A maker of car diesel engines needs a high-pressure injection pump that fills a common rail. A gear drives it, filtered diesel from the tank's feed pump supplies it, and an electrical signal sets how much it delivers. Fuel is its only lubricant. If the signal is lost, it must go on delivering so that the driver can get home; the rail has its own relief valve. Fuel must stay out of the engine oil. It works from -30 to 100 °C, in road salt, for the engine's life without service.

The engine fixes these interfaces:
- a 68 mm pilot seat, and three M10 flange bolts, entered from the pump's side, at 120 degrees on a 112 mm circle
- a gear with a 1:5 taper bore, 22 mm at its wide end, which lies 22 mm ahead of the mounting face; the bore is 22 mm long and held by an M14 x 1.5 nut
- rotation counter-clockwise, seen from the drive
- a rail pipe with M12 x 1.5 nut and 60 degree cone; 3/8 inch quick connectors (SAE J2044); a sealed two-pin plug for 2.8 mm tabs

The maker machines, grinds, hardens, presses, welds and moulds, and buys castings, forgings, sintered and headed parts, stampings, bearings, seals, springs, windings and coatings. Spark erosion and electrochemical machining are out of reach.

| Target | Value |
| --- | --- |
| Yearly volume | 200,000 |
| Rail pressure | 1,600 bar, peaks of 2,000 |
| Swept volume | at least 0.6 cm³ a turn |
| Speed | up to 3,000 rpm |
| Peak pumping torque at 1,600 bar, without friction | at most 22 N m |
| Feed; return pressure | 4 to 6 bar; up to 0.5 bar |
| Warming of returned fuel | at most 30 K |
| Control | 12 V, at most 1.5 A mean, full delivery to none |
| Width x height x length with drive end | 240 x 190 x 140 mm |
| Mass | at most 7 kg |
| Life | 5,000 hours |
| Cost to make | 160 dollars |

**Design reasoning**

**What the numbers mean**

At an average of 1,500 rpm, 5,000 hours is 450 million turns, so every part under rail pressure must stay below its fatigue limit. The 2,000 bar peaks are a strength case. The torque limit governs how evenly the pumping is spread over a turn, and the length limit governs where everything goes.

**Three plungers round one eccentric**

Two opposed plungers sweeping 0.6 cm³ a turn would peak at 24 N m (0.15 cm³ x 160 MPa) and fall to nothing twice a turn. That is over the limit. Three plungers at 120 degrees overlap, and their torque varies by only 13%.

Three in line also fail. With heads 43 mm wide they need 129 mm, and the gear reaches 44 mm ahead of the mounting face: 173 mm against 140. So the plungers stand radially in one plane, 34 mm behind the mounting face.

Each plunger is 7 mm in diameter with a 6 mm stroke: 3 x 38.5 mm² x 6 mm = 0.69 cm³. At 1,600 bar it carries 38.5 x 160 = 6.2 kN, and with 3 mm of eccentricity the torque peaks at 18.5 N m. A thinner plunger carries less load, but for the same lever its bending stress rises as one over its diameter. An 8 mm plunger would load the bearings with 8 kN.

**A ring that cannot spin, a foot that must not tip**

Roller tappets on a cam would add three rollers, pins and guides, which the cost aim argues against. Instead a hardened bearing-steel ring with three flats rides on the eccentric. The plunger feet lie on the flats and stop it spinning, so it orbits.

Each flat slides sideways under its foot, so the load wanders off the plunger's axis. I set each plunger 2 mm beside the shaft's axis, on the side where the eccentric rises. During the lift the eccentric's centre then stands from 2 mm on one side to 1 mm on the other, instead of up to 3 mm on one. This makes the pump handed, which the fixed rotation allows.

The plunger spring gives about 72 N at the bottom of the stroke. Inertia and chamber pressure together take some 35 N at 3,000 rpm, so the foot stays down.

**Plain bushes instead of rolling bearings**

Bought wrapped bushes serve the cost aim and run in the fuel. The ring bush sees 6,160 / (30 x 18) = 11 MPa, and the rear main bush, with 3.3 kN on 13 mm of journal, about 13 MPa. At 3,000 rpm the ring bush also slides at 4.7 m/s, so its wear has to be shown by an endurance run in fuel. The flanges of the main bushes leave the shaft 0.4 mm of end float. Feed pressure pushes fuel through both bushes. What passes the rear one returns through the hollow shaft.

**Throttling before, not spilling after**

Full delivery could be pumped and the surplus spilled. But fuel dropping from 1,600 bar warms by up to 160 MPa / (830 kg/m³ x 2,000 J/kg K) = 96 K. So a solenoid valve throttles the suction side, and the plungers compress only what the engine needs.

A spring holds its spool open without current, as the brief wants. Current pushes it across two staggered pairs of holes, which shut at 1.1 and 1.5 mm of a 1.8 mm travel. A shut spool still leaks, so a 0.6 mm throttle drains the metered side to the return. The inlet valve springs hold about 2 bar, more than the return's 0.5, so delivery stops.

The overflow valve limits the cam chamber's pressure. It uses the same spool and spring seat as the metering valve, again for cost. A 6 mm ball pressed in behind its spring sets it to 4.6 bar.

On the pump's rear, the metering unit would add nearly 60 mm to the length. Pointing straight up, it would make the height about 204 mm. It goes on the flank.

**Where drillings meet at 1,600 bar**

Three heads must feed one rail pipe, and external pipes would add six high-pressure joints. The passages therefore run in the housing, behind the cam chamber, where they cross. Crossings concentrate stress. In ductile iron I would want them rounded inside, and that needs electrochemical machining. So the housing is cast 42CrMo4 steel, quenched and tempered. Where the passages of heads 1 and 3 meet, a 5 mm ball-ended bore from head 2 removes the edge between them. The steel costs money and about 0.3 kg.

Each passage joins its head through a hardened ring whose narrow lands stand 0.05 mm proud on each side and are pressed in by the head's screws. At 2,000 bar, plunger and ring together push a head off with about 15 kN. Four M8 screws of class 12.9, at some 25 kN each, hold it. Their pattern fits one way round only.

**Fuel on one side, oil on the other**

Two lip seals sit in the front flange, each against its own shoulder. The inner one sees only return pressure, because the room behind it drains. A vent in the pilot's face would end in the gear case and lead fuel into the oil once the inner seal wears. So the space between the seals drains through two drillings, 2.5 and 3 mm wide, into one of the flange's screw pockets, and from there through a slot in the mounting face to the open air. The screw's head stands before the drilling and shelters it from spray. An O-ring round the pilot stops what creeps between flange and engine.

**Making 200,000 a year**

- The housing is sand cast with draft from one parting, then milled, bored and drilled. Its drillings are straight, so six pressed balls, and a seventh under a set screw, can close them.
- Flange, shaft and heads are forged and machined; shaft and heads are case hardened and ground.
- Plungers, plugs, spools and seats are cold headed, since a plunger turned from 22 mm bar would waste four fifths of it.
- Union, spigots, sleeve and overflow body come from bar. Flange plate and terminals are stamped, and can and armature tube drawn.
- The connector is moulded over can, coil and terminals, which seals them without further joints.
- Bushes, seals, O-rings, screws, balls and the wound coil are bought.
- Coatings are bought too: hard carbon for the plungers' soles, zinc flake against salt. Zinc fouls diesel, so outlet plugs, union, overflow valve and the metering unit's flange, once welded to its pole, are sprayed with their fuel side masked. The spigots are still brass, which brings zinc and copper to the fuel; they should become stainless steel.

**Building it up**

1. Press balls, rear bush and spigots into the housing.
2. Slide the ring onto the shaft and put both in. Fit the flange with its bush and seals, and tighten its six screws.
3. Build each head with its valves, spring and plunger. Turn the shaft until that flat is lowest, then draw the head down crosswise.
4. Set the overflow valve and screw it in, followed by the union.
5. Calibrate the metering unit and screw it on. Test the pump, then cap it.

**Check against the brief**

- Yearly volume: not shown. The processes suit it, but cycle times and machines have to be worked out.
- Pressure: to be tested. At the worst crossing I estimate 370 MPa, averaged over the first half millimetre, against a pulsating strength of about 430. The heads' drilled edges need the same pulse test.
- Swept volume: met, 0.69 cm³.
- Speed: to be tested. I estimate 95% filling at 3,000 rpm.
- Peak pumping torque: met, 18.5 N m.
- Feed and return: the inlet springs hold 2 bar against a 0.5 bar return. They also take half of a 4 bar feed, so filling must be tested there. The fuel seal at that pressure and full speed is to be tested.
- Warming of returned fuel: to be tested.
- Control: to be tested. I estimate 1.3 A at no delivery.
- Size: met, about 210 x 167 x 125 mm with shipping caps.
- Mass: 6.94 kg as drawn, not yet sure for every pump. With the steel housing and a solid pilot it would be 7.2 kg. So the flange is hollowed round its seals, which takes off 33 cm³, or 0.26 kg, away from bolts and pressure passages. That leaves 60 g for the casting's scatter. Sample castings must be weighed, and the housing lightened if they vary more.
- Life: to be tested. The plunger's neck is the narrow spot, at an estimated 0.94 of its fatigue limit with a friction of 0.1. Poorly lubricating fuel would take it over. So the plungers' soles carry a hard carbon coating, at some cost, and its friction in such fuel has to be measured. If it exceeds 0.1, the neck needs strengthening.
- Cost: not costed; a costing against 160 dollars is due before release. Plain bushes, headed parts, shared valve parts and three equal heads serve it.
- Interfaces: met, with a 68 mm pilot, 11 mm holes on a 112 mm circle, a 1:5 taper from 22 mm, M14 x 1.5, M12 x 1.5 with 60 degree cone, 9.49 mm spigots and 2.8 mm tabs.
- Fuel out of the oil: shown only for a level engine and an open vent. What passes a worn inner seal runs off 13 mm below the shaft's axis, and the shaft reaches down only 11 mm, so it doesn't stand at the outer lip. In the flange's recess it can stand no higher than the slot, 40 mm below the axis, and the pilot ends at 34 mm. Some 11 degrees of counter-clockwise tilt, seen from the drive, would use that up, so the engine maker has to name the steepest tilt. Where it drips is still open: the slot points down to the right, seen from the drive, and the engine maker has to confirm that no exhaust part lies below.
- Cold, heat and salt: to be tested, at 100 °C with the coil's own warmth on top. Plain fluoroelastomer stiffens at -30 °C, so the seals are of a dearer low-temperature grade. Blackening alone is too little against road salt, so the head screws, outlet plugs, union, overflow valve and the metering unit's flange and screws have a zinc-flake coating where fuel doesn't touch them. The bearing flange is only blackened, so the salt test must also show that rust doesn't close the vent drilled in it.

The pump has no strainer of its own and relies on the filter ahead of it.

design.py (build123d, millimetres) builds the pieces and their assembly, and ends with product, the parts list, where each made piece names the folder of its shop programs. Part 1 of 2:

FILE: design.py
"""Three-plunger common-rail diesel pump, 0.69 cm3 a turn at 1,600 bar."""
from math import cos, radians, tan

from build123d import *


# The pump's frame: Z runs along the shaft toward the drive, depths count back from the front face.
AXIS_HEIGHT = 69
HEAD_ANGLES = (106, 226, 346)
HEAD_OFFSET = -2  # each plunger stands to the side on which the eccentric rises; the shaft turns counter-clockwise, seen from the drive
PUMP_PLANE = 34  # depth of the plungers
DECK = 50  # from the shaft's axis to the head faces
PRESS, TURNED_PRESS = 0.03, 0.07  # interference of ground pins in reamed holes, and of turned or drawn seats
PLAY = 0.04  # play of journals and spigots
FINE_PITCH, OUTLET_PITCH, M6_CLEAR, M8_CLEAR = 1.5, 1, 6.6, 9

# Housing
HOUSING_DEPTH, PARTING, LAND_DRAFT, SAND_DRAFT = 68, 5, 25, 1
FRONT_LAND = [(53, 12, 5), (58.5, 15.5, 3), (60, 31, 8), (48.5, 37, 5), (44.5, 48, 2), (30.5, 41.5, 5), (7.5, 52, 4),
              (-37.5, 40.5, 5), (-50.5, 43, 9), (-57, 33.5, 5), (-70, 36.5, 1), (-79.5, 3, 1), (-50, -5.5, 5),
              (-52, -18, 3), (-18, -51.5, 5), (-4, -72, 10.5), (15, -52.5, 5), (23, -56.5, 4), (39, -46, 3)]  # x, y, radius
BODY = [(58.5, 13.5, 10), (60.5, 32, 9), (49.5, 38.5, 5), (46.5, 46.5, 8), (39.5, 65.5, 3), (10, 65.5, 2), (10, 58, 3), (-49, 41.5, 12), (-57, 37.5, 6),
        (-72.5, 42, 3), (-88.5, -13.5, 3), (-51.5, -24, 3), (-20, -55.5, 6), (-4, -73.5, 11), (15.5, -54.5, 5), (23.5, -59, 5), (43, -52.5, 3)]
METER_STEP = 1.5  # the rough face beside the front land lies so much lower
DECK_SIDES = [(-23, 29), (-23, 23), (-23, 32)]
MOUNT_RADIUS, MOUNT_D, MOUNT_ANGLES = 56, 11, (26.5, 146.5, 266.5)  # M10 bolts on PCD 112
NOTCH_R, BOLT_ROOM, SEAT_STOCK = 9.5, 24, 2  # the cast notch is milled out for a flange bolt and its socket
BOLT_NOTCHES = [(21, 26.5, 35), (32, 85, 5), (17, 266.5, 50)]  # depth of the seat, way it opens, flare
RECESS_D, DISC_T = 95, 8
CHAMBER_D, CHAMBER_DEPTH = 62, 45.7
FLANGE_SEATS = ((64, 12.3), (63, 18.3))  # steps that let each O-ring pass the drillings ahead of its seat
LEAD_IN, BUSH_CHAMFER = 0.5, 1.5  # 30 degrees for an O-ring, 45 under a bush's flange
REAR_BUSH, REAR_BORE_DEPTH = (20, 23, 16.5, 30), 62  # bore, outside, length, flange
DRAIN_ANGLE, DRAIN_W, DRAIN_DEPTH = 309, 10, 1
POCKET_D, POCKET_DEPTH, POCKET_RING_SEAT = 24, 23, (29.2, 1.55)
SUCTION_AT, SUCTION_RING_SEAT = -20.5, (8.6, 1.15)  # ahead of the plunger
DELIVERY_AT, DELIVERY_SEAT = 20, (8, 2)  # behind the plunger
DRILLING_D, RAIL_D, BRANCH_D, BRANCH_Y, RAIL_SLANT = 3, 3.4, 3.3, -4.5, 24
RAIL_ENTRY = (4.2, 40)  # the long drillings are stepped, so that the second drill's 4 mm shank follows them in
FORK_D, FORK_DEPTH = 5, 24  # head 2's passage ends in a ball at this depth, which takes away the edge between those of heads 1 and 3
M6_HOLE, M8_HOLE = ((6, 12.5), (5, 14.5)), ((8, 13), (6.8, 15))  # thread and tap drill, each with its depth
BALL_D, BALL_SEAT = 5, (4.95, 6)
FACE_PLUGS = [(-71.5, 12), (-67.5, 5), (36, 38.5)]
RETURN_X, RETURN_PAD, RETURN_DEPTH, RETURN_PAD_END = 26, 60.5, 18, 32
FEED_FACE, FEED_ACROSS, FEED_DEPTH, FEED_SEAT_D, FUEL_BORE = 49, -34.5, 56, 22, 6
SPIGOT_SEAT = (9, 11)
UNION_X = -67
UNION_PAD, UNION_DEPTH, UNION_ROOM = 21, 57.5, (22, 16, 10)  # room beside, ahead, its corner
UNION_HOLE = ((12, 15.5), (10.5, 18))  # M12 x 1.5
BRANCH_PLUG_HOLE, BRANCH_BALL_D = ((8, 11.5), (6.8, 13.5)), 6
OVERFLOW_ANGLE, OVERFLOW_FACE, OVERFLOW_ACROSS, OVERFLOW_DEPTH, SOCKET_ROOM = 40, 60.5, 21.5, 43, 13.5
OVERFLOW_HOLE = ((14, 13), (12.5, 22), (12, 32))  # M14 x 1.5, gallery, nose seat
METER_ANGLE, METER_FACE, METER_ACROSS, METER_DEPTH = 164, 76.5, 3.5, 23
METER_PAD_END, METER_EAR_D = 44, 13
METER_HOLE = ((21.4, 2.1), (19, 14), (14, 25))  # O-ring seat, gallery, nose seat
METER_BOLT_RADIUS, METER_BOLT_ANGLES = 25, (114, 221, 319)  # the rear screw, set clear of the union

# Bearing flange
DISC_D, PILOT_D, PILOT_L, PILOT_BORE, HUB_D = 93.6, 68, 21, 59, 41  # 68 mm pilot of the engine's pump seat, hollowed round the seals' hub to save weight
PILOT_GROOVE = (64.6, 3, 5.7)  # diameter, from, to: its O-ring parts the gear case from the vent
FLANGE_END = 2 * PUMP_PLANE - CHAMBER_DEPTH
FLANGE_BOLT_RADIUS, FLANGE_BOLT_ANGLES = 42, [54 + 120 * k + side for k in range(3) for side in (-15, 15)]
SCREW_POCKET_W, SCREW_POCKET_DEPTH, DISC_SINK = 11.5, 4.7, 0.2  # disc and screw heads stay below the mounting face
RETURN_GROOVE, METERED_GROOVE = (57, 8, 12.5), (55, 16.1, 18.5)  # diameter, from, to
RING_GROOVES = ((60.6, 13.3, 15.3), (59.6, 19.3, 21.3))  # an O-ring each side of the metered groove
THROTTLE_D, THROTTLE_RADIUS, DRAIN_D = 0.6, 24, 2.5  # lets what leaks past the shut spool off to the return, so that delivery falls to nothing
FACE_GROOVE = (70, 2.5, 1.6)  # mean diameter, width, depth
FRONT_BUSH = (25, 28, 21.5, 35)
SEAL_BORE, SEAL_D, SEAL_W = 22, 35, 7
FUEL_SEAL_D, SEAL_FLOOR, SEAL_GAP, SEAL_ROOM = 32, 2, 4, (30, -1)  # each seal has its own shoulder
VENT_LEVEL = 2.9  # the space between the seals drains into the screw pocket beside the housing's drain

# Shaft and polygon ring
ECCENTRICITY, CAM_W, RING_BUSH = 3, 20, (30, 34, 18)
TAPER_START, TAPER_END, TAPER = 22, 42, 1 / 5  # 1:5 seat of the drive gear
NOSE_THREAD, NOSE_END = 14, 57  # M14 x 1.5
SHAFT_TAIL, CENTRE_HOLE = 60, (7.5, 3.15, 8)  # 60 degree centre: mouth, drill, depth
SHAFT_DRAIN = (5.5, 0.5)  # diameter and height of its cross hole: it leads what has passed the rear bush forward
RING_D, RING_FLAT = 49, 21.5

# Cylinder head: Z runs outward from its deck, Y toward the rear
HEAD_W, HEAD_FRONT, HEAD_REAR, HEAD_PARTING, FORGE_DRAFT = 43, -30, 34, 4, 5
HEAD_SEAT, HEAD_RIB, HEAD_TOP, HEAD_BLOCK_FRONT, RIB_STEP = 9.5, 15, 18, -10, -23.5
HEAD_BOLTS, HEAD_BOLT_SEAT_D = [(x, y) for y in (-20.5, 25.5) for x in (-14.5, 14.5)], 14  # they fit one way round only
BOSS_D, BOSS_TOP = 26, 30
BARREL_D, BARREL_L, SPRING_SEAT, SPRING_GUIDE = 16, 17.5, 4.5, (17, 7.5)
PLUNGER_D, PLUNGER_PLAY, PLUNGER_L = 7, 0.005, 36.5  # ground, graded and paired with its head
PUMP_ROOM, VALVE_FLOOR, PLATE_T = (8, 5.5), 13, 5
INLET_HOLE = ((19, 4), (18, 14.7), (16.5, BOSS_TOP - VALVE_FLOOR))  # M18 x 1.5
OUTLET_HEIGHT, OUTLET_SEAT, OUTLET_D, OUTLET_BALL_D, DELIVERY_D = 9.2, (3.8, 11), 3, 4, 2.5  # the seat is a 60 degree cone
OUTLET_HOLE, OUTLET_THREAD_L = ((10, 9), (9, 11), (5.5, HEAD_REAR - OUTLET_SEAT[1])), 6.5  # M10 x 1, tapped 2.5 turns past the plug's thread
CROWN_D, CROWN_BRIM_D, CROWN_WALL = 28.5, 34.5, 1.2
FOOT_D, FOOT_T, SOLE_D, FOOT_STEP = 22, 3, 17, (17.2, 4)  # the foot is one with the plunger and carries the spring
NECK_D, NECK_TOP, NECK_RADII = 8.2, 6.2, (1.3, 9)  # a short cone, whose wide upper radius eases the notch where the stem bends
INLET_LIFT, OUTLET_LIFT, STEM_D, STEM_TOP, GUIDE_H = 0.6, 0.8, 3, 11, 2.5

# Fittings
TUBE_D, BEAD_D, BEAD_W, BEAD_BACK, SPIGOT_L, COLLAR = 9.49, 12.9, 1.7, 21.1, 33, (15, 3.7)  # SAE J2044 3/8 quick connector, from the tip to the bead's back
UNION_HEX, UNION_TOP, UNION_CONE_D = (14, 17), 29.5, 7.5  # M12 x 1.5 with a 60 degree cone, ISO 2974
OVERFLOW_HEX, OVERFLOW_DISH, WASHER_T = (18, 12), (12, 0.8), 1.5

# Spool valves; the metering unit is set on the bench by how far rod and spring seat are pressed in; the overflow valve has the same spool, and the seat as its rest
SPOOL_D, SPOOL_L, SPOOL_BORE, SPOOL_CROWN, SPOOL_TRAVEL, PORT_D, PORT_AT = 8, 12, 5.4, 2, 2, 1.5, 4.5
SEAT_T, SEAT_HOLE = 3, 3.5
METER_SPOOL_Z, OVERFLOW_SPOOL_Z, OVERFLOW_VENT, OVERFLOW_GROOVE = -5, -15, (-11.8, 2), (10.4, -26.4, -25)
SETTING_BALL_D, SETTING_BORE = 6, (5.95, 17.5)  # the overflow spring bears on a ball, pressed in from outside until the valve opens at 4.6 bar
METER_PORTS = ((1.1, 0.55, 0), (0.6, 1.2, 90))  # diameter, stroke that half covers it, angle: the small pair shuts last

# Metering unit: Z runs outward from the housing
METER_PLATE_T, CAN_D, CAN_T, CAN_TOP = 3, 36, 1.5, 37
POLE_BASE, TUBE_BORE, POLE_TOP, SLEEVE_TOP, ROD = 6, 12, 16, 2, (3, 30)
ROD_BUSH, ARMATURE_BUSH, ARMATURE_BUSH_Z = (3.03, 4.5, 3), (10, 12.05, 10), 29.5  # bore as pressed in, outside, length; the larger grips the thin tube by its oversize
TUBE_T, TUBE_START, ARMATURE_L, METER_STROKE, AIR_GAP = 0.5, 12, 23, 1.8, 1
CONE_BORE, CONE_FLOOR, CONE_H, ARMATURE_NOSE = 10, 15.5, 2.8, (9.5, 3)  # the nose dips into a cone on the pole, so that stroke follows current
CRIMP_W, CRIMP_H = 0.7, 1.4  # the can's rim is closed under the pole's
COLLAR_D, COLLAR_START, COLLAR_END, DOME_D, DOME_END, GATE_PAD, MOULD_DRAFT = 39, 27, 40, 25, 53, 19.8, 1.5
PLUG_LEAN, PLUG_Z, PLUG_START, PLUG_BAND, PLUG_END, PLUG_T, PLUG_W = 40, 49.5, 19, 31, 41, 13, 19  # sealed two-pin plug
BLADE_W, BLADE_T, BLADE_PITCH, BLADE_TIP, LEG_X, LEG_W, LEG_END = 2.8, 0.8, 5, 35, 11, 2, 31  # 2.8 mm tabs
JACKET_T, KEY_D, KEY_RADIUS, KEY_ANGLES = 1.2, 3.5, 11, (72, 144, 216, 288)  # the connector is moulded through the can's top and round the coil

# Worked out from the sizes above
LIFTS = [ECCENTRICITY * cos(radians(a - HEAD_ANGLES[0])) for a in HEAD_ANGLES]  # the first plunger is at the top
FOOT_Z = [RING_FLAT + lift - DECK for lift in LIFTS]
BALL_Y = OUTLET_SEAT[1] - OUTLET_SEAT[0] / 2 / tan(radians(30)) + OUTLET_BALL_D
OUTLET_PLUG_Y = HEAD_REAR - OUTLET_HOLE[1][1]
SPOOL_ROOM = SPOOL_L + SPOOL_TRAVEL
SPRINGS = {  # wire, outside, active coils, free length, fitted length
    "plunger_top": (2.2, 22, 4, 33.5, -SPRING_SEAT - FOOT_Z[0] - FOOT_T),
    "plunger": (2.2, 22, 4, 33.5, -SPRING_SEAT - FOOT_Z[1] - FOOT_T),
    "inlet": (0.6, 6.6, 3, 7.9, STEM_TOP - 0.8 - PLATE_T),  # holds 2 bar, more than stands in the return
    "outlet": (0.5, 4.2, 7, 12, OUTLET_PLUG_Y - BALL_Y - 1.2),
    "meter": (0.6, 5.1, 7, 13.7, SPOOL_ROOM - SPOOL_CROWN),
    "overflow": (0.8, 5.1, 7, 14.6, SPOOL_ROOM - SPOOL_CROWN)}
UP, DOWN = (Align.CENTER, Align.CENTER, Align.MIN), (Align.CENTER, Align.CENTER, Align.MAX)


def at(angle, out, across=0, depth=0):
    """A point so far out along an angle, so far to its left, and so deep."""
    return Vector(out, across, -depth).rotate(Axis.Z, angle)


def side(angle, out, across=0, depth=0):
    """A place on the housing's flank: Z outward, Y toward the rear."""
    return Plane(at(angle, out, across, depth), x_dir=at(angle, 0, -1), z_dir=at(angle, 1)).location


def mouth(start, toward):
    """The place where a drilling begins: Z points out of it."""
    return Plane(start, z_dir=Vector(start) - Vector(toward)).location


def run(start, end, d, share=1):
    """A drilling that goes this share of the way from one point to another."""
    return mouth(start, end), d, round(share * (Vector(end) - Vector(start)).length, 1)


def long_run(start, end, d):
    """A wider entry, and the drilling that goes on from it."""
    return (mouth(start, end), *RAIL_ENTRY), run(start + (end - start).normalized() * RAIL_ENTRY[1], end, d)


DECKS = [side(a, DECK, HEAD_OFFSET, PUMP_PLANE) for a in HEAD_ANGLES]
METER = side(METER_ANGLE, METER_FACE, METER_ACROSS, METER_DEPTH)
OVERFLOW = side(OVERFLOW_ANGLE, OVERFLOW_FACE, OVERFLOW_ACROSS, OVERFLOW_DEPTH)
UNION = side(90, UNION_PAD, -UNION_X, UNION_DEPTH)
RETURN, FEED = SPIGOTS = [side(90, RETURN_PAD, -RETURN_X, RETURN_DEPTH), side(HEAD_ANGLES[2], FEED_FACE, FEED_ACROSS, FEED_DEPTH)]
METER_BOLTS = [at(a, METER_BOLT_RADIUS) for a in METER_BOLT_ANGLES]
FLANGE_BOLTS = [at(a, FLANGE_BOLT_RADIUS) for a in FLANGE_BOLT_ANGLES]
MOUNTS = [at(a, MOUNT_RADIUS) for a in MOUNT_ANGLES]
OUTLET = Location((0, HEAD_REAR, OUTLET_HEIGHT), (-90, 0, 0))
PADS = [  # milled faces: place, its X from and to, depth from and to
    *[(deck, (-left, -right), (-5, HOUSING_DEPTH + 5)) for deck, (right, left) in zip(DECKS, DECK_SIDES)],
    (METER, (-40, 30), (-5, METER_PAD_END)), (RETURN, (-18, 18), (0, RETURN_PAD_END)),
    (OVERFLOW, (-20, 28), (OVERFLOW_DEPTH - SOCKET_ROOM, HOUSING_DEPTH + 5))]

# Drillings, each as mouth, diameter and length
PORTS = [at(a, DECK - DELIVERY_SEAT[1], HEAD_OFFSET, PUMP_PLANE + DELIVERY_AT) for a in HEAD_ANGLES]
RAIL = Axis(PORTS[0], at(HEAD_ANGLES[0] + 180 - RAIL_SLANT, 1))  # head 1's passage
FORK = RAIL.intersect(Axis(PORTS[1], at(HEAD_ANGLES[1], 1)))  # heads 1 and 3 meet on the axis of head 2's passage
BRANCH_END = RAIL.intersect(Plane.ZX.offset(BRANCH_Y))
UNION_FOOT = Vector(UNION_X, BRANCH_Y, -UNION_DEPTH)
BRANCH_PLUG = mouth(UNION_FOOT + (UNION_FOOT - BRANCH_END).normalized() * 19, BRANCH_END)
RAIL_DRILLINGS = [run((UNION * Pos(Z=-UNION_HOLE[1][1])).position, UNION_FOOT, DRILLING_D),
                  *long_run((BRANCH_PLUG * Pos(Z=-BRANCH_PLUG_HOLE[1][1])).position, BRANCH_END, BRANCH_D),
                  *long_run(PORTS[0], FORK, RAIL_D), *long_run(PORTS[2], FORK, RAIL_D)]
# The feed floods the cam chamber from below and leaves it to the metering unit, through both main bushes, and at the top, with the air, to the overflow valve
RETURN_LEVEL, METERED_LEVEL, INTAKE_LEVEL = 10.5, 17.2, 36
INTAKE, WELL = Vector(*FACE_PLUGS[1], -INTAKE_LEVEL), at(HEAD_ANGLES[2], 6, -27, FEED_DEPTH)
GALLERY, GALLERY_END = Vector(FACE_PLUGS[2]), Vector(36, 40, -OVERFLOW_DEPTH)  # it leans away from the mounting bolt's room
SIDE_PLUGS = [mouth(point + at(angle, distance), point) for point, angle, distance in (
    (INTAKE, 176, 10.5), (GALLERY + (GALLERY_END - GALLERY) * RETURN_DEPTH / OVERFLOW_DEPTH, 14, 12), (GALLERY_END, 7, 8.5))]
FUEL_DRILLINGS = [
    (mouth((FEED * Pos(Z=-SPIGOT_SEAT[1])).position, WELL), 5, 34), (Pos(WELL.X, WELL.Y, -CHAMBER_DEPTH), FUEL_BORE, 13),  # feed spigot to cam chamber
    (SIDE_PLUGS[0], 4, 49), (Pos(FACE_PLUGS[0]), DRILLING_D, 17), (Pos(FACE_PLUGS[1]), 4, INTAKE_LEVEL + 1),  # cam chamber to metering unit
    (mouth((METER * Pos(0, -3.5, -METER_HOLE[2][1])).position, at(METER_ANGLE, CHAMBER_D / 2, METER_ACROSS, METERED_LEVEL)), DRILLING_D, 22),  # metering unit to metered groove
    *[(mouth((deck * Pos(0, SUCTION_AT, -SUCTION_RING_SEAT[1])).position, at(a, CHAMBER_D / 2, HEAD_OFFSET, METERED_LEVEL)), DRILLING_D, 20)
      for deck, a in zip(DECKS, HEAD_ANGLES)],  # metered groove to each head
    (OVERFLOW * Pos(Z=-OVERFLOW_HOLE[2][1]), 4, 10),  # cam chamber to overflow valve
    (SIDE_PLUGS[2], 4, 23.5), run(GALLERY, GALLERY_END, 4, 1.05), (SIDE_PLUGS[1], 4, 22), (RETURN * Pos(Z=-SPIGOT_SEAT[1]), FUEL_BORE, 16),  # overflow valve to return spigot
    (mouth(at(54, CHAMBER_D / 2, 0, RETURN_LEVEL + 0.5), (RETURN_X, 36, -RETURN_DEPTH)), DRILLING_D, 15)]  # return groove to return spigot
HEAD_DRILLINGS = [(mouth((0, SUCTION_AT, 0), (0, -8, VALVE_FLOOR + 2)), DRILLING_D, 21),
                  run((0, DELIVERY_AT, 0), (1.3, DELIVERY_AT - 1, OUTLET_HEIGHT), DELIVERY_D)]  # it enters the ball's room off centre, which eases the notch
FLANGE_DRILLINGS = [
    run((0, 14.8, 0), (0, RETURN_GROOVE[0] / 2, -RETURN_LEVEL), DRAIN_D, 1.07),  # behind the seal to the return groove
    run((0, -15.5, -0.5), (0, -THROTTLE_RADIUS, -METERED_LEVEL), DRAIN_D, 1.05),  # throttle to behind the seal
    run((0, -METERED_GROOVE[0] / 2, -METERED_LEVEL), (0, -THROTTLE_RADIUS, -METERED_LEVEL), THROTTLE_D),
    run(at(DRAIN_ANGLE, 15.8, 0, -13), at(DRAIN_ANGLE, 28, 0, VENT_LEVEL), DRAIN_D),  # from between the seals, drilled through the seal's bore
    run(at(DRAIN_ANGLE, 40, 0, VENT_LEVEL), at(DRAIN_ANGLE, 26.5, 0, VENT_LEVEL), DRILLING_D)]  # on to the screw pocket
DRILL_POINT = tan(radians(31))  # depth of a 118 degree point for each millimetre of radius
BRANCH_BALL_Z = (BRANCH_BALL_D ** 2 - RAIL_ENTRY[0] ** 2) ** 0.5 / 2 - BRANCH_PLUG_HOLE[1][1] - (BRANCH_PLUG_HOLE[1][0] - RAIL_ENTRY[0]) / 2 * DRILL_POINT


def sink(place, *steps, above=0):
    """Cuts a stepped hole, given as diameters and depths, down from a place."""
    with Locations(place * Pos(Z=above)):
        for d, depth in steps:
            Cylinder(d / 2, depth + above, align=DOWN, mode=Mode.SUBTRACT)


def outline(corners):
    """Adds a face to the sketch from corners x, y and, where rounded, a radius."""
    face = Face(Wire.make_polygon([c[:2] for c in corners]))
    for x, y, radius in (c for c in corners if len(c) > 2):
        face = face.fillet_2d(radius, [face.vertices().sort_by_distance((x, y, 0))[0]])
    add(face if face.normal_at().Z > 0 else -face)


def turned(profile):
    """A round piece from its half section: radius, height and, where rounded, a corner radius."""
    with BuildPart() as piece:
        with BuildSketch(Plane.XZ):
            outline(profile)
        revolve(axis=Axis.Z)
    return piece.part

def drilling(place, d, length, above=1):
    """Cuts a hole that ends in the drill's point."""
    add(place * turned([(0, above), (d / 2, above), (d / 2, -length), (0, -length - d / 2 * DRILL_POINT)]), mode=Mode.SUBTRACT)


def lead_in(place, d, width=LEAD_IN, angle=30):
    """Cuts a chamfer at the mouth of a bore."""
    add(place * turned([(0, 0), (d / 2 + width, 0), (d / 2, -width / tan(radians(angle))), (0, -width / tan(radians(angle)))]), mode=Mode.SUBTRACT)


def groove(d, outer, z0, z1):
    return turned([(d / 2, z0), (outer / 2, z0), (outer / 2, z1), (d / 2, z1)])


def socket(across_flats, top, depth):
    with BuildSketch(Plane.XY.offset(top)) as hexagon:
        RegularPolygon(across_flats / 2, 6, major_radius=False)
    return extrude(hexagon.sketch, -depth, mode=Mode.SUBTRACT)


def cross_hole(z, d, angle=0):
    sink(Location((0, 0, z), (90, angle, 0)), (d, 10), above=10)

def make_casting(stock=0):
    """The housing as it leaves the sand, with stock on its front and rear faces."""
    with BuildSketch(Plane.XY.offset(-PARTING)) as land:
        outline(FRONT_LAND)
        offset(amount=PARTING * tan(radians(LAND_DRAFT)))
    with BuildSketch(Plane.XY.offset(-PARTING)) as body:
        outline(BODY)
    with BuildPart() as casting:
        extrude(land.sketch, PARTING + stock, taper=LAND_DRAFT)
        with BuildSketch(Location(at(METER_ANGLE, 65, 0, PARTING), (0, 0, METER_ANGLE))):
            Rectangle(45, 90)
        extrude(amount=PARTING - METER_STEP, taper=LAND_DRAFT)
        extrude(body.sketch, PARTING + stock, taper=3 * SAND_DRAFT, mode=Mode.INTERSECT)
        extrude(-body.sketch.face(), HOUSING_DEPTH + stock - PARTING, taper=SAND_DRAFT)
        for centre, (depth, way, flare) in zip(MOUNTS, BOLT_NOTCHES):
            with BuildSketch(Location(centre + Vector(0, 0, -depth - SEAT_STOCK), (0, 0, way))) as notch:
                Circle(NOTCH_R)
                root, tip = at(90 + flare, NOTCH_R), at(flare, 35, NOTCH_R)
                Polygon((root.X, -root.Y), (tip.X, -tip.Y), (tip.X, tip.Y), (root.X, root.Y))
            extrude(-notch.sketch.face(), HOUSING_DEPTH, taper=-SAND_DRAFT, mode=Mode.SUBTRACT)
        with BuildSketch(Pos(MOUNTS[1].X, UNION_PAD + 3, UNION_ROOM[1] - UNION_DEPTH - 3)) as relief:
            RectangleRounded(50, 30, 4, align=(Align.MAX, Align.MIN))
        extrude(-relief.sketch.face(), HOUSING_DEPTH, taper=-SAND_DRAFT, mode=Mode.SUBTRACT)
    return casting.part


def make_housing():
    with BuildPart() as housing:
        add(make_casting())
        sink(Pos(), (RECESS_D, DISC_T), *FLANGE_SEATS, (CHAMBER_D, CHAMBER_DEPTH), (REAR_BUSH[1], REAR_BORE_DEPTH))
        for d, depth in FLANGE_SEATS:
            lead_in(Pos(Z=-depth), d - 2 * LEAD_IN)
        lead_in(Pos(Z=-CHAMBER_DEPTH), REAR_BUSH[1], BUSH_CHAMFER, 45)
        with Locations(Location(at(DRAIN_ANGLE, DECK), (0, 0, DRAIN_ANGLE))):
            Box(30, DRAIN_W, 2 * DRAIN_DEPTH, mode=Mode.SUBTRACT)
        for centre, (depth, way, _) in zip(MOUNTS, BOLT_NOTCHES):
            sink(Pos(centre), (MOUNT_D, depth))
            with BuildSketch(Pos(centre + at(way, 15, 0, depth))):
                SlotCenterToCenter(30, BOLT_ROOM, rotation=way)
            extrude(amount=-HOUSING_DEPTH, mode=Mode.SUBTRACT)
        for centre in FLANGE_BOLTS:
            sink(Pos(centre) * Pos(Z=-DISC_T), *M6_HOLE)
        for place, (x0, x1), (front, rear) in PADS:
            with Locations(place * Pos((x0 + x1) / 2, (front + rear) / 2 + place.position.Z)):
                Box(x1 - x0, rear - front, 20, align=UP, mode=Mode.SUBTRACT)
        with BuildSketch(UNION * Pos(UNION_ROOM[0], -UNION_ROOM[1])):
            RectangleRounded(60, 60, UNION_ROOM[2], align=(Align.MAX, Align.MIN))
        extrude(amount=30, mode=Mode.SUBTRACT)
        for deck in DECKS:
            sink(deck, POCKET_RING_SEAT, (POCKET_D, POCKET_DEPTH))
            sink(deck * Pos(0, SUCTION_AT), SUCTION_RING_SEAT)
            sink(deck * Pos(0, DELIVERY_AT), DELIVERY_SEAT)
            for bolt in HEAD_BOLTS:
                sink(deck * Pos(bolt), *M8_HOLE)
        with BuildSketch(METER * Pos(METER_BOLTS[0] * 0.75)):
            SlotCenterToCenter(METER_BOLT_RADIUS / 2, METER_EAR_D + 3, rotation=METER_BOLT_ANGLES[0])
        extrude(amount=10, mode=Mode.SUBTRACT)
        sink(METER, *METER_HOLE)
        lead_in(METER, METER_HOLE[0][0], LEAD_IN / 2)
        lead_in(METER * Pos(Z=-METER_HOLE[1][1]), METER_HOLE[2][0])
        for bolt in METER_BOLTS:
            sink(METER * Pos(bolt), *M6_HOLE)
        sink(OVERFLOW, *OVERFLOW_HOLE)
        lead_in(OVERFLOW * Pos(Z=-OVERFLOW_HOLE[1][1]), OVERFLOW_HOLE[2][0], LEAD_IN / 2)
        sink(UNION, *UNION_HOLE)
        sink(BRANCH_PLUG, BRANCH_PLUG_HOLE[0], above=3)
        drilling(BRANCH_PLUG, *BRANCH_PLUG_HOLE[1])
        sink(FEED, (FEED_SEAT_D, 0), above=6)
        for place in SPIGOTS:
            sink(place, SPIGOT_SEAT)
        for place in [*map(Pos, FACE_PLUGS), *SIDE_PLUGS]:
            drilling(place, *BALL_SEAT, above=2)
        sink(DECKS[1] * Pos(0, DELIVERY_AT), (FORK_D, FORK_DEPTH))
        with Locations(DECKS[1] * Pos(0, DELIVERY_AT, -FORK_DEPTH)):
            Sphere(FORK_D / 2, mode=Mode.SUBTRACT)
        for hole in RAIL_DRILLINGS + FUEL_DRILLINGS:
            drilling(*hole)
    return housing.part


# Half section of the flange
PILOT_R, SPIGOT_R, SPIGOT_NOSE_R = ((d - PLAY) / 2 for d in (PILOT_D, FLANGE_SEATS[1][0], CHAMBER_D))
FLANGE_OUTSIDE = [(HUB_D / 2, PILOT_L), (HUB_D / 2, 0, 1.5), (PILOT_BORE / 2, 0, 1.5), (PILOT_BORE / 2, 14.5), (PILOT_D / 2 - 0.5, 14.5), (PILOT_R, 13.5),
                  (PILOT_R, -DISC_SINK, 0.8), (DISC_D / 2 - 0.3, -DISC_SINK), (DISC_D / 2, -DISC_SINK - 0.3), (DISC_D / 2, -DISC_T), (SPIGOT_R, -DISC_T),
                  (SPIGOT_R, -METERED_LEVEL), (SPIGOT_NOSE_R, -METERED_LEVEL), (SPIGOT_NOSE_R, 0.3 - FLANGE_END), (SPIGOT_NOSE_R - 0.3, -FLANGE_END)]
OUTER_SEAL_Z = SEAL_FLOOR + SEAL_W + SEAL_GAP
FLANGE_INSIDE = [(SEAL_D / 2 + 0.4, PILOT_L), (SEAL_D / 2, PILOT_L - 1), (SEAL_D / 2, OUTER_SEAL_Z), *[(FUEL_SEAL_D / 2 + 0.4, z) for z in (OUTER_SEAL_Z, OUTER_SEAL_Z - 3)],
                 (FUEL_SEAL_D / 2, SEAL_FLOOR + SEAL_W), (FUEL_SEAL_D / 2, SEAL_FLOOR), (SEAL_ROOM[0] / 2, SEAL_FLOOR), (SEAL_ROOM[0] / 2, SEAL_ROOM[1]),
                 (FRONT_BUSH[1] / 2, SEAL_ROOM[1]), (FRONT_BUSH[1] / 2, BUSH_CHAMFER - FLANGE_END), (FRONT_BUSH[1] / 2 + BUSH_CHAMFER, -FLANGE_END)]


def make_flange():
    with BuildPart() as flange:
        add(turned(FLANGE_OUTSIDE + FLANGE_INSIDE[::-1]))
        with Locations(Location(at(DRAIN_ANGLE, 25, 0, -5), (0, 0, DRAIN_ANGLE))):
            Box(12, 7, 12)  # the rib that holds the vent
        for d, start, end in (RETURN_GROOVE, *RING_GROOVES, METERED_GROOVE):
            add(groove(d, FLANGE_SEATS[0][0], -end, -start), mode=Mode.SUBTRACT)
        mean, width, depth = FACE_GROOVE
        add(groove(mean - width, mean + width, -DISC_T, depth - DISC_T), mode=Mode.SUBTRACT)
        add(groove(PILOT_GROOVE[0], PILOT_D + 1, *PILOT_GROOVE[1:]), mode=Mode.SUBTRACT)
        with BuildSketch():
            for angle in FLANGE_BOLT_ANGLES:
                with Locations(at(angle, FLANGE_BOLT_RADIUS + 5)):
                    SlotCenterToCenter(10, SCREW_POCKET_W, rotation=angle)
        extrude(amount=-SCREW_POCKET_DEPTH, mode=Mode.SUBTRACT)
        for centre in FLANGE_BOLTS:
            sink(Pos(centre), (M6_CLEAR, DISC_T))
        for hole in FLANGE_DRILLINGS:
            drilling(*hole, above=6)
    return flange.part


# Half section of the shaft
CAM_FRONT, CAM_REAR = CAM_W / 2 - PUMP_PLANE, -CAM_W / 2 - PUMP_PLANE
CAM_D, FRONT_JOURNAL, REAR_JOURNAL = RING_BUSH[0] - PLAY, FRONT_BUSH[0] - PLAY, REAR_BUSH[0] - PLAY
TAPER_SMALL = SEAL_BORE - TAPER * (TAPER_END - TAPER_START)
SHAFT_FRONT = [(NOSE_THREAD / 2 - 1, NOSE_END), (NOSE_THREAD / 2, NOSE_END - 1), (NOSE_THREAD / 2, TAPER_END + 3),
               (NOSE_THREAD / 2 - 1.15, TAPER_END + 3), (NOSE_THREAD / 2 - 1.15, TAPER_END), (TAPER_SMALL / 2, TAPER_END),
               (SEAL_BORE / 2, TAPER_START), (SEAL_BORE / 2, 2), (FRONT_JOURNAL / 2, -1), (FRONT_JOURNAL / 2, CAM_FRONT + 2),
               (SEAL_BORE / 2, CAM_FRONT + 2), (SEAL_BORE / 2, CAM_FRONT)]
SHAFT_REAR = [(REAR_JOURNAL / 2 - 1, -SHAFT_TAIL), (REAR_JOURNAL / 2, 1 - SHAFT_TAIL), (REAR_JOURNAL / 2, CAM_REAR - 2),
              (REAR_JOURNAL / 2 - 0.5, CAM_REAR - 2), (REAR_JOURNAL / 2 - 0.5, CAM_REAR)]


def make_shaft():
    wide, drill, depth = CENTRE_HOLE
    centre = turned([(0, 0), (wide / 2, 0), (drill / 2, (drill - wide) / 2 / tan(radians(30))), (drill / 2, -depth), (0, -depth)])
    with BuildPart() as shaft:
        add(turned([(0, NOSE_END), *SHAFT_FRONT, *SHAFT_REAR[::-1], (0, -SHAFT_TAIL)]))
        with Locations((ECCENTRICITY, 0, -PUMP_PLANE)):
            Cylinder(CAM_D / 2, CAM_W)
        with Locations(Pos(Z=NOSE_END), Location((0, 0, -SHAFT_TAIL), (180, 0, 0))):
            add(centre, mode=Mode.SUBTRACT)
        drilling(Location((0, 0, -SHAFT_TAIL), (180, 0, 0)), SHAFT_DRAIN[0], SHAFT_TAIL + SHAFT_DRAIN[1] + DRAIN_D / 2)
        sink(Location((0, 0, SHAFT_DRAIN[1]), (90, 0, 0)), (DRAIN_D, 0), above=FRONT_JOURNAL)
    return shaft.part


def make_ring():
    with BuildPart() as ring:
        with BuildSketch():
            Circle(RING_D / 2)
            RegularPolygon(RING_FLAT, 3, major_radius=False, rotation=180, mode=Mode.INTERSECT)
            Circle(RING_BUSH[1] / 2, mode=Mode.SUBTRACT)
        extrude(amount=CAM_W)
    return ring.part


def make_head_forging(stock=0):
    """The head's plate, block, rib and boss as forged, with stock below and above."""
    pads = [(HEAD_W, HEAD_FRONT, HEAD_REAR, HEAD_SEAT + 1, 6), (HEAD_W - 0.4, HEAD_BLOCK_FRONT - 1, HEAD_REAR - 0.2, HEAD_TOP, 6),
            (12.5, HEAD_FRONT + 2, 0, HEAD_RIB, 4.5), (12.9, RIB_STEP, 0, HEAD_TOP, 4.5)]
    with BuildPart() as forging:
        for width, front, rear, top, corner in pads:
            with BuildPart():
                with BuildSketch(Location((0, (front + rear) / 2, HEAD_PARTING))):
                    RectangleRounded(width, rear - front, corner)
                pad = extrude(amount=top - HEAD_PARTING, taper=FORGE_DRAFT)
                fillet(pad.edges().group_by(Axis.Z)[-1], 1.5)
        extrude(forging.faces().sort_by(Axis.Z)[0], HEAD_PARTING + stock, taper=FORGE_DRAFT)
        with BuildSketch(Plane.XY.offset(HEAD_SEAT)):
            Circle(BOSS_D / 2 + 3.2)
        extrude(amount=BOSS_TOP + stock - HEAD_SEAT, taper=FORGE_DRAFT)
    return forging.part


# Half section of the head's spigot and barrel
HEAD_SPIGOT_R = (POCKET_D - PLAY) / 2
BARREL = [(BARREL_D / 2 - 0.5, -BARREL_L), (BARREL_D / 2, 0.5 - BARREL_L), (BARREL_D / 2, -SPRING_GUIDE[1] - 1), (SPRING_GUIDE[0] / 2, -SPRING_GUIDE[1]),
          (SPRING_GUIDE[0] / 2, -SPRING_SEAT), (HEAD_SPIGOT_R - LEAD_IN, -SPRING_SEAT), (HEAD_SPIGOT_R, 1 - SPRING_SEAT), (HEAD_SPIGOT_R, 0)]


def make_head():
    seat_d, seat_y = OUTLET_SEAT
    with BuildPart() as head:
        add(make_head_forging())
        add(groove(BOSS_D, HEAD_W, HEAD_TOP, BOSS_TOP), mode=Mode.SUBTRACT)
        add(turned([(0, -BARREL_L), *BARREL, (0, 0)]))
        for x, y in HEAD_BOLTS:
            sink(Pos(x, y, HEAD_SEAT), (M8_CLEAR, HEAD_SEAT))
            with BuildSketch(Plane.XY.offset(HEAD_SEAT)):
                with Locations((x + (6 if x > 0 else -6), y + (6 if y > 0 else -6))):
                    RectangleRounded(HEAD_BOLT_SEAT_D + 12, HEAD_BOLT_SEAT_D + 12, HEAD_BOLT_SEAT_D / 2)
            extrude(amount=HEAD_TOP, mode=Mode.SUBTRACT)
        sink(Pos(Z=BOSS_TOP), *INLET_HOLE, (PLUNGER_D, BOSS_TOP + BARREL_L))
        drilling(Pos(Z=VALVE_FLOOR), PUMP_ROOM[0], VALVE_FLOOR - PUMP_ROOM[1])
        sink(OUTLET, *OUTLET_HOLE, (OUTLET_D, HEAD_REAR))
        lead_in(OUTLET * Pos(Z=seat_y - HEAD_REAR), OUTLET_D, (seat_d - OUTLET_D) / 2)
        lead_in(Pos(Z=BOSS_TOP), INLET_HOLE[0][0])
        for hole in HEAD_DRILLINGS:
            drilling(*hole, above=2)
    return head.part


# Half sections of the round pieces, as radius, height and corner radius
CROWN_H = BOSS_TOP - HEAD_TOP
CROWN = [(0, CROWN_H + CROWN_WALL), (CROWN_D / 2 - 0.3, CROWN_H + CROWN_WALL, 0.8), (CROWN_D / 2, 2.6), (CROWN_D / 2 + 0.6, 2.3), (CROWN_D / 2 + 0.7, CROWN_WALL),
         (CROWN_BRIM_D / 2, CROWN_WALL - 0.3), (CROWN_BRIM_D / 2, 0), (BOSS_D / 2 + 0.1, 0), (BOSS_D / 2 - 0.2, CROWN_H - 3),
         (BOSS_D / 2 - 0.25, CROWN_H), (0, CROWN_H)]
PLUNGER_R = (PLUNGER_D - PLUNGER_PLAY) / 2

PLUNGER = [(0, 0), (SOLE_D / 2, 0), (FOOT_D / 2, 0.8), (FOOT_D / 2, FOOT_T), (FOOT_STEP[0] / 2, FOOT_T), (FOOT_STEP[0] / 2 - 0.5, FOOT_STEP[1]),
           (NECK_D / 2, FOOT_STEP[1], NECK_RADII[0]), (PLUNGER_R, NECK_TOP, NECK_RADII[1]), (PLUNGER_R, PLUNGER_L), (0, PLUNGER_L)]
PLATE_OUTSIDE = [(4.75, 0), (5.05, 0.3), (6.75, 0.3), (6.75, PLATE_T - 1.5), (8.15, PLATE_T - 1.5), (8.15, PLATE_T), (2.6, PLATE_T),
                 (2.6, PLATE_T + GUIDE_H)]  # its narrow land bites into the head
PLATE_INSIDE = [(2.9, 0), (2.3, 0.6), (2.3, 3.6), (STEM_D / 2, 3.6), (STEM_D / 2, PLATE_T + GUIDE_H)]
PLATE_FEED = (2.4, 2)  # height and diameter of the cross hole
PLATE_VENT = (Pos(0, 3.6, PLATE_T), 1, 2.4)  # from the spring's room down to the cross hole

STEM_R = (STEM_D - 0.03) / 2
STEM_GROOVE = [(STEM_R, 9.2), (1.15, 9.4), (1.15, 10.2), (STEM_R, 10.3)]  # the retainer is staked into it
POPPET = [(0, -0.8), (2.9, -0.8, 0.2), (2.9, 0), (STEM_R, 2.9 - STEM_R), *STEM_GROOVE, (STEM_R, STEM_TOP), (0, STEM_TOP)]
RETAINER_Z = PLATE_T + GUIDE_H + INLET_LIFT
RETAINER = [(STEM_R - PRESS / 2, RETAINER_Z), (2.6, RETAINER_Z), (2.6, STEM_TOP - 0.8), (3.6, STEM_TOP - 0.8), (3.6, STEM_TOP),
            (STEM_R - PRESS / 2, STEM_TOP)]
STAKE_MARK = [(2.7, STEM_TOP), (2.2, STEM_TOP - 0.38), (1.7, STEM_TOP)]
INLET_PLUG_L, INLET_SOCKET = BOSS_TOP - VALVE_FLOOR - PLATE_T, (12, 4)
PLUG_GROOVE = (16.6, 8.4, 10.6)
INLET_PLUG = [(0, 6.5), (4.2, 6.5, 0.5), (4.2, 0), (8.1, 0), (9, 1), (9, PLUG_GROOVE[1]), *[(PLUG_GROOVE[0] / 2, z) for z in PLUG_GROOVE[1:]],
              (9.4, PLUG_GROOVE[2]), (9.4, INLET_PLUG_L, 0.4), (0, INLET_PLUG_L)]
STOP_PIN = OUTLET_PLUG_Y - BALL_Y - OUTLET_BALL_D / 2 - OUTLET_LIFT
OUTLET_PLUG_L, OUTLET_SOCKET = OUTLET_HOLE[1][1], (5, 5)
OUTLET_PLUG = [(0, -STOP_PIN), (1.4, -STOP_PIN), (1.4, 0), (3.2, 0), (4.2, 0.6), (4.2, OUTLET_PLUG_L - OUTLET_THREAD_L - 0.8),
               (5, OUTLET_PLUG_L - OUTLET_THREAD_L), (5, OUTLET_PLUG_L), (0, OUTLET_PLUG_L)]  # a narrow ground land on a plain nose
BITE, BITE_H = 0.05, DELIVERY_SEAT[1]  # the hardened ring is higher than its seat, and the head screws drive each land so far in
BITE_RING = [(2.1, 0.4), (3.05, -BITE), (3.4, -BITE), (3.9, 0.4), (3.9, BITE_H - 0.4), (3.4, BITE_H + BITE), (3.05, BITE_H + BITE), (2.1, BITE_H - 0.4)]
BEAD_Z = SPIGOT_L - BEAD_BACK + BEAD_W
SPIGOT_OUTSIDE = [(TUBE_D / 2 - 0.8, SPIGOT_L), (TUBE_D / 2, SPIGOT_L - 1.5), (TUBE_D / 2, BEAD_Z + 0.4), (BEAD_D / 2, BEAD_Z), (BEAD_D / 2, BEAD_Z - BEAD_W),
                  (TUBE_D / 2, BEAD_Z - BEAD_W), (TUBE_D / 2, COLLAR[1]), (COLLAR[0] / 2, COLLAR[1]), (COLLAR[0] / 2, 0),
                  ((SPIGOT_SEAT[0] + TURNED_PRESS) / 2, 0), ((SPIGOT_SEAT[0] + TURNED_PRESS) / 2, -9), (SPIGOT_SEAT[0] / 2 - 0.3, -10)]
SHIPPING_CAP = [(0, 4), (2.6, 3.7, 4), (5.5, 1.2, 3), (5.7, -13), (TUBE_D / 2 + 0.1, -13), (TUBE_D / 2 - 0.15, -7), (TUBE_D / 2 - 0.2, -1.1),
                (TUBE_D / 2 - 0.75, 0), (TUBE_D / 2 - 1, 1.2), (2, 2.5), (0, 2.8)]
UNION_NOSE, HEX_GAP = -UNION_HOLE[1][1], 0.3
UNION_OUTSIDE = [(5, UNION_TOP), (6, UNION_TOP - 1), (6, UNION_TOP - 9), (4.9, UNION_TOP - 9), (4.9, UNION_HEX[1] + HEX_GAP), (7, UNION_HEX[1] + HEX_GAP),
                 (8.2, UNION_HEX[1] - 0.4), (8.2, HEX_GAP), (4.9, HEX_GAP), (4.9, -2), (6, -2), (6, -11.7), (4.9, -12.8), (4.9, UNION_NOSE + 1), (3, UNION_NOSE)]
UNION_INSIDE = [(UNION_CONE_D / 2, UNION_TOP), (DRILLING_D / 2, UNION_TOP - (UNION_CONE_D - DRILLING_D) / 2 / tan(radians(30))), (DRILLING_D / 2, UNION_NOSE)]
OVERFLOW_TOP, OVERFLOW_STOP, OVERFLOW_NOSE = WASHER_T + OVERFLOW_HEX[1], OVERFLOW_SPOOL_Z + SPOOL_TRAVEL, OVERFLOW_SPOOL_Z - SPOOL_L - SEAT_T
OVERFLOW_OUTSIDE = [(8.5, OVERFLOW_TOP), (10.5, OVERFLOW_TOP - 1.2), (10.5, WASHER_T), (5.85, WASHER_T),
                    (5.85, -1), (7, -1), (7, -9), (5.4, -10.6), (5.4, -22.5), (5.88, -22.5), (5.88, OVERFLOW_NOSE + 0.5), (5.6, OVERFLOW_NOSE)]
OVERFLOW_INSIDE = [(SPOOL_D / 2, OVERFLOW_NOSE), (SPOOL_D / 2, OVERFLOW_STOP - 0.5), (SPOOL_D / 2 - 0.1, OVERFLOW_STOP - 0.5),
                   (SPOOL_D / 2 - 0.1, OVERFLOW_STOP), (2.8, OVERFLOW_STOP), *[(r, OVERFLOW_SPOOL_Z + SPRINGS["overflow"][4]) for r in (2.8, 0)]]
OVERFLOW_PORT_Z = OVERFLOW_STOP - PORT_AT
OVERFLOW_SPRING_BORE = SPRINGS["overflow"][1] - 2 * SPRINGS["overflow"][0]
SETTING_BALL_Z = OVERFLOW_SPOOL_Z + SPRINGS["overflow"][4] + (SETTING_BALL_D ** 2 - OVERFLOW_SPRING_BORE ** 2) ** 0.5 / 2
SPOOL_R = (SPOOL_D - 0.025) / 2
SPOOL = [(0, 0), (SPOOL_R - 0.4, 0), (SPOOL_R, -1), (SPOOL_R, PORT_D / 2 - PORT_AT), (3.5, PORT_D / 2 - PORT_AT), (3.5, -PORT_D / 2 - PORT_AT), (SPOOL_R, -PORT_D / 2 - PORT_AT),
         (SPOOL_R, -SPOOL_L), (SPOOL_BORE / 2, -SPOOL_L), (SPOOL_BORE / 2, -SPOOL_CROWN), (0, -SPOOL_CROWN)]
BLEED_D, BLEED_AT = 0.8, 1.3  # vents the armature's room; in the overflow valve it lets air and a cooling stream out of the cam chamber
SPRING_SEAT_RING = [(SEAT_HOLE / 2, 0), (SPOOL_D / 2 - 0.3, 0), ((SPOOL_D + PRESS) / 2, -0.7), ((SPOOL_D + PRESS) / 2, -SEAT_T), (SEAT_HOLE / 2, -SEAT_T)]
SLEEVE_R, SLEEVE_NOSE, SLEEVE_GROOVE = (METER_HOLE[2][0] - PLAY) / 2, METER_SPOOL_Z - SPOOL_ROOM - SEAT_T, (11.6, -18.1, -16)
METER_EDGE = METER_SPOOL_Z - PORT_AT + PORT_D / 2  # the spool's control edge without current
SLEEVE = [(SPOOL_D / 2, SLEEVE_TOP), (SLEEVE_R - 0.3, SLEEVE_TOP), (SLEEVE_R, SLEEVE_TOP - 0.6), (SLEEVE_R, SLEEVE_NOSE + 1), (SLEEVE_R - 0.4, SLEEVE_NOSE),
          (SPOOL_D / 2, SLEEVE_NOSE)]
POLE_SPIGOT_D, POLE_CORE_D, CAN_BORE = METER_HOLE[1][0] - 0.12, TUBE_BORE + 2 * TUBE_T, CAN_D - 2 * CAN_T
POLE_R, CRIMP_Z, CONE_TOP = CAN_BORE / 2 - 0.05, METER_PLATE_T + 0.2, CONE_FLOOR + CONE_H
POLE_OUTSIDE = [(CONE_BORE / 2 + 0.4, CONE_TOP), *[((TUBE_BORE - PLAY) / 2, z) for z in (POLE_TOP, TUBE_START)], (POLE_CORE_D / 2, TUBE_START), (POLE_CORE_D / 2, POLE_BASE),
                (POLE_R, POLE_BASE), (POLE_R, CRIMP_Z + CRIMP_H - 0.1), (CAN_BORE / 2 - CRIMP_W - 0.1, METER_PLATE_T), (POLE_SPIGOT_D / 2, METER_PLATE_T), (POLE_SPIGOT_D / 2, -2.5), (POLE_SPIGOT_D / 2 - 0.3, -3)]
POLE_INSIDE = [(SLEEVE_R - TURNED_PRESS / 2, -3), (SLEEVE_R - TURNED_PRESS / 2, SLEEVE_TOP), *[(ROD_BUSH[1] / 2, SLEEVE_TOP + z) for z in (0, 4)],
               *[(ROD[0] / 2 + 0.25, z) for z in (SLEEVE_TOP + 4, CONE_FLOOR)], (CONE_BORE / 2, CONE_FLOOR), (CONE_BORE / 2, CONE_TOP)]
POLE_VENT = (1.5, 3.9)  # diameter and radius from the axis
ARMATURE_Z = CONE_FLOOR + METER_STROKE + AIR_GAP  # pulled in, it stands on a non-magnetic shim
ARMATURE_TOP, ARMATURE_R, ARMATURE_VENT = ARMATURE_Z + ARMATURE_L, (ARMATURE_BUSH[0] - PLAY) / 2, (27, 1.5)
ARMATURE = [((ROD[0] - PRESS) / 2, ARMATURE_Z), *[(ARMATURE_NOSE[0] / 2, ARMATURE_Z + z) for z in (0, ARMATURE_NOSE[1])], (ARMATURE_R, ARMATURE_Z + ARMATURE_NOSE[1] + 0.5),
            (ARMATURE_R, ARMATURE_TOP - 1), (4.2, ARMATURE_TOP), ((ROD[0] - PRESS) / 2, ARMATURE_TOP)]


def cup(bore, wall, start, top, corner):
    """The half section of a drawn cup, open toward the housing."""
    return [(bore / 2, start), (bore / 2 + wall, start), (bore / 2 + wall, top, corner + wall), (0, top), (0, top - wall), (bore / 2, top - wall, corner)]


GUIDE_TUBE = cup(TUBE_BORE, TUBE_T, TUBE_START, ARMATURE_TOP + TUBE_T, 1.5)
CAN = cup(CAN_BORE, CAN_T, CRIMP_Z + CRIMP_H, CAN_TOP, 3)
KEYS = [at(a, KEY_RADIUS, 0, -CAN_TOP) for a in KEY_ANGLES]
CAN_HOLE_D, WINDOW = POLE_CORE_D + 0.6, (4, BLADE_PITCH)


def make_crown_cap():
    return turned(CROWN)


def make_plunger():
    return turned(PLUNGER)


def make_seat_plate():
    with BuildPart() as plate:
        add(turned(PLATE_OUTSIDE + PLATE_INSIDE[::-1]))
        cross_hole(*PLATE_FEED)
        drilling(*PLATE_VENT)
    return plate.part


def make_poppet():
    return turned(POPPET)


def make_retainer(staked=True):
    return turned([*RETAINER[:-1], *STAKE_MARK, RETAINER[-1], *STEM_GROOVE[::-1]] if staked else RETAINER)


def make_inlet_plug():
    with BuildPart() as plug:
        add(turned(INLET_PLUG))
        socket(INLET_SOCKET[0], INLET_PLUG_L, INLET_SOCKET[1])
    return plug.part


def make_outlet_plug():
    with BuildPart() as plug:
        add(turned(OUTLET_PLUG))
        socket(OUTLET_SOCKET[0], OUTLET_PLUG_L, OUTLET_SOCKET[1])
    return plug.part


def make_bite_ring():
    return turned(BITE_RING)


def make_spigot():
    return turned([*SPIGOT_OUTSIDE, (FUEL_BORE / 2, SPIGOT_OUTSIDE[-1][1]), (FUEL_BORE / 2, SPIGOT_L)])


def make_shipping_cap():
    return turned(SHIPPING_CAP)


def from_hexagon(profile, across_flats):
    with BuildPart() as piece:
        add(turned(profile))
        with BuildSketch():
            RegularPolygon(across_flats / 2, 6, major_radius=False)
        extrude(amount=50, both=True, mode=Mode.INTERSECT)
    return piece.part


def make_union():
    return from_hexagon(UNION_OUTSIDE + UNION_INSIDE[::-1], UNION_HEX[0])


def make_overflow_body():
    with BuildPart() as body:
        add(from_hexagon([(0, OVERFLOW_TOP), *OVERFLOW_OUTSIDE, *OVERFLOW_INSIDE], OVERFLOW_HEX[0]))
        add(groove(OVERFLOW_GROOVE[0], OVERFLOW_HEX[0], *OVERFLOW_GROOVE[1:]), mode=Mode.SUBTRACT)
        sink(Pos(Z=OVERFLOW_TOP), OVERFLOW_DISH, SETTING_BORE)
        cross_hole(*OVERFLOW_VENT)
        for angle in (0, 90):
            cross_hole(OVERFLOW_PORT_Z, PORT_D, angle)
    return body.part


def make_spool():
    with BuildPart() as spool:
        add(turned(SPOOL))
        for angle in (0, 90):
            cross_hole(-PORT_AT, PORT_D, angle)
        sink(Pos(BLEED_AT, 0), (BLEED_D, SPOOL_CROWN))
    return spool.part


def make_spring_seat():
    return turned(SPRING_SEAT_RING)


def make_sleeve():
    with BuildPart() as sleeve:
        add(turned(SLEEVE))
        add(groove(SLEEVE_GROOVE[0], 2 * SLEEVE_R + 1, *SLEEVE_GROOVE[1:]), mode=Mode.SUBTRACT)
        for d, stroke, angle in METER_PORTS:
            cross_hole(METER_EDGE - stroke, d, angle)
    return sleeve.part


def make_pole():
    with BuildPart() as pole:
        add(turned(POLE_OUTSIDE + POLE_INSIDE))
        sink(Pos(POLE_VENT[1], 0, CONE_FLOOR), (POLE_VENT[0], CONE_FLOOR - SLEEVE_TOP))
    return pole.part


def make_armature():
    with BuildPart() as armature:
        add(turned(ARMATURE))
        cross_hole(*ARMATURE_VENT)
    return armature.part


def make_guide_tube():
    return turned(GUIDE_TUBE)


def make_can(crimped=True):
    closed = CRIMP_W * crimped
    with BuildPart() as can:
        add(turned([CAN[0], (CAN_BORE / 2 - closed, CRIMP_Z), (CAN_D / 2 - closed, CRIMP_Z), *CAN[1:]]))
        with BuildSketch(Plane.XY.offset(CAN_TOP)):
            Circle(CAN_HOLE_D / 2)
            with Locations((LEG_X, 0)):
                SlotCenterToCenter(WINDOW[1], WINDOW[0], rotation=90)
        extrude(amount=-2 * CAN_T, mode=Mode.SUBTRACT)
        for key in KEYS:
            sink(Pos(key), (KEY_D, 2 * CAN_T))
    return can.part
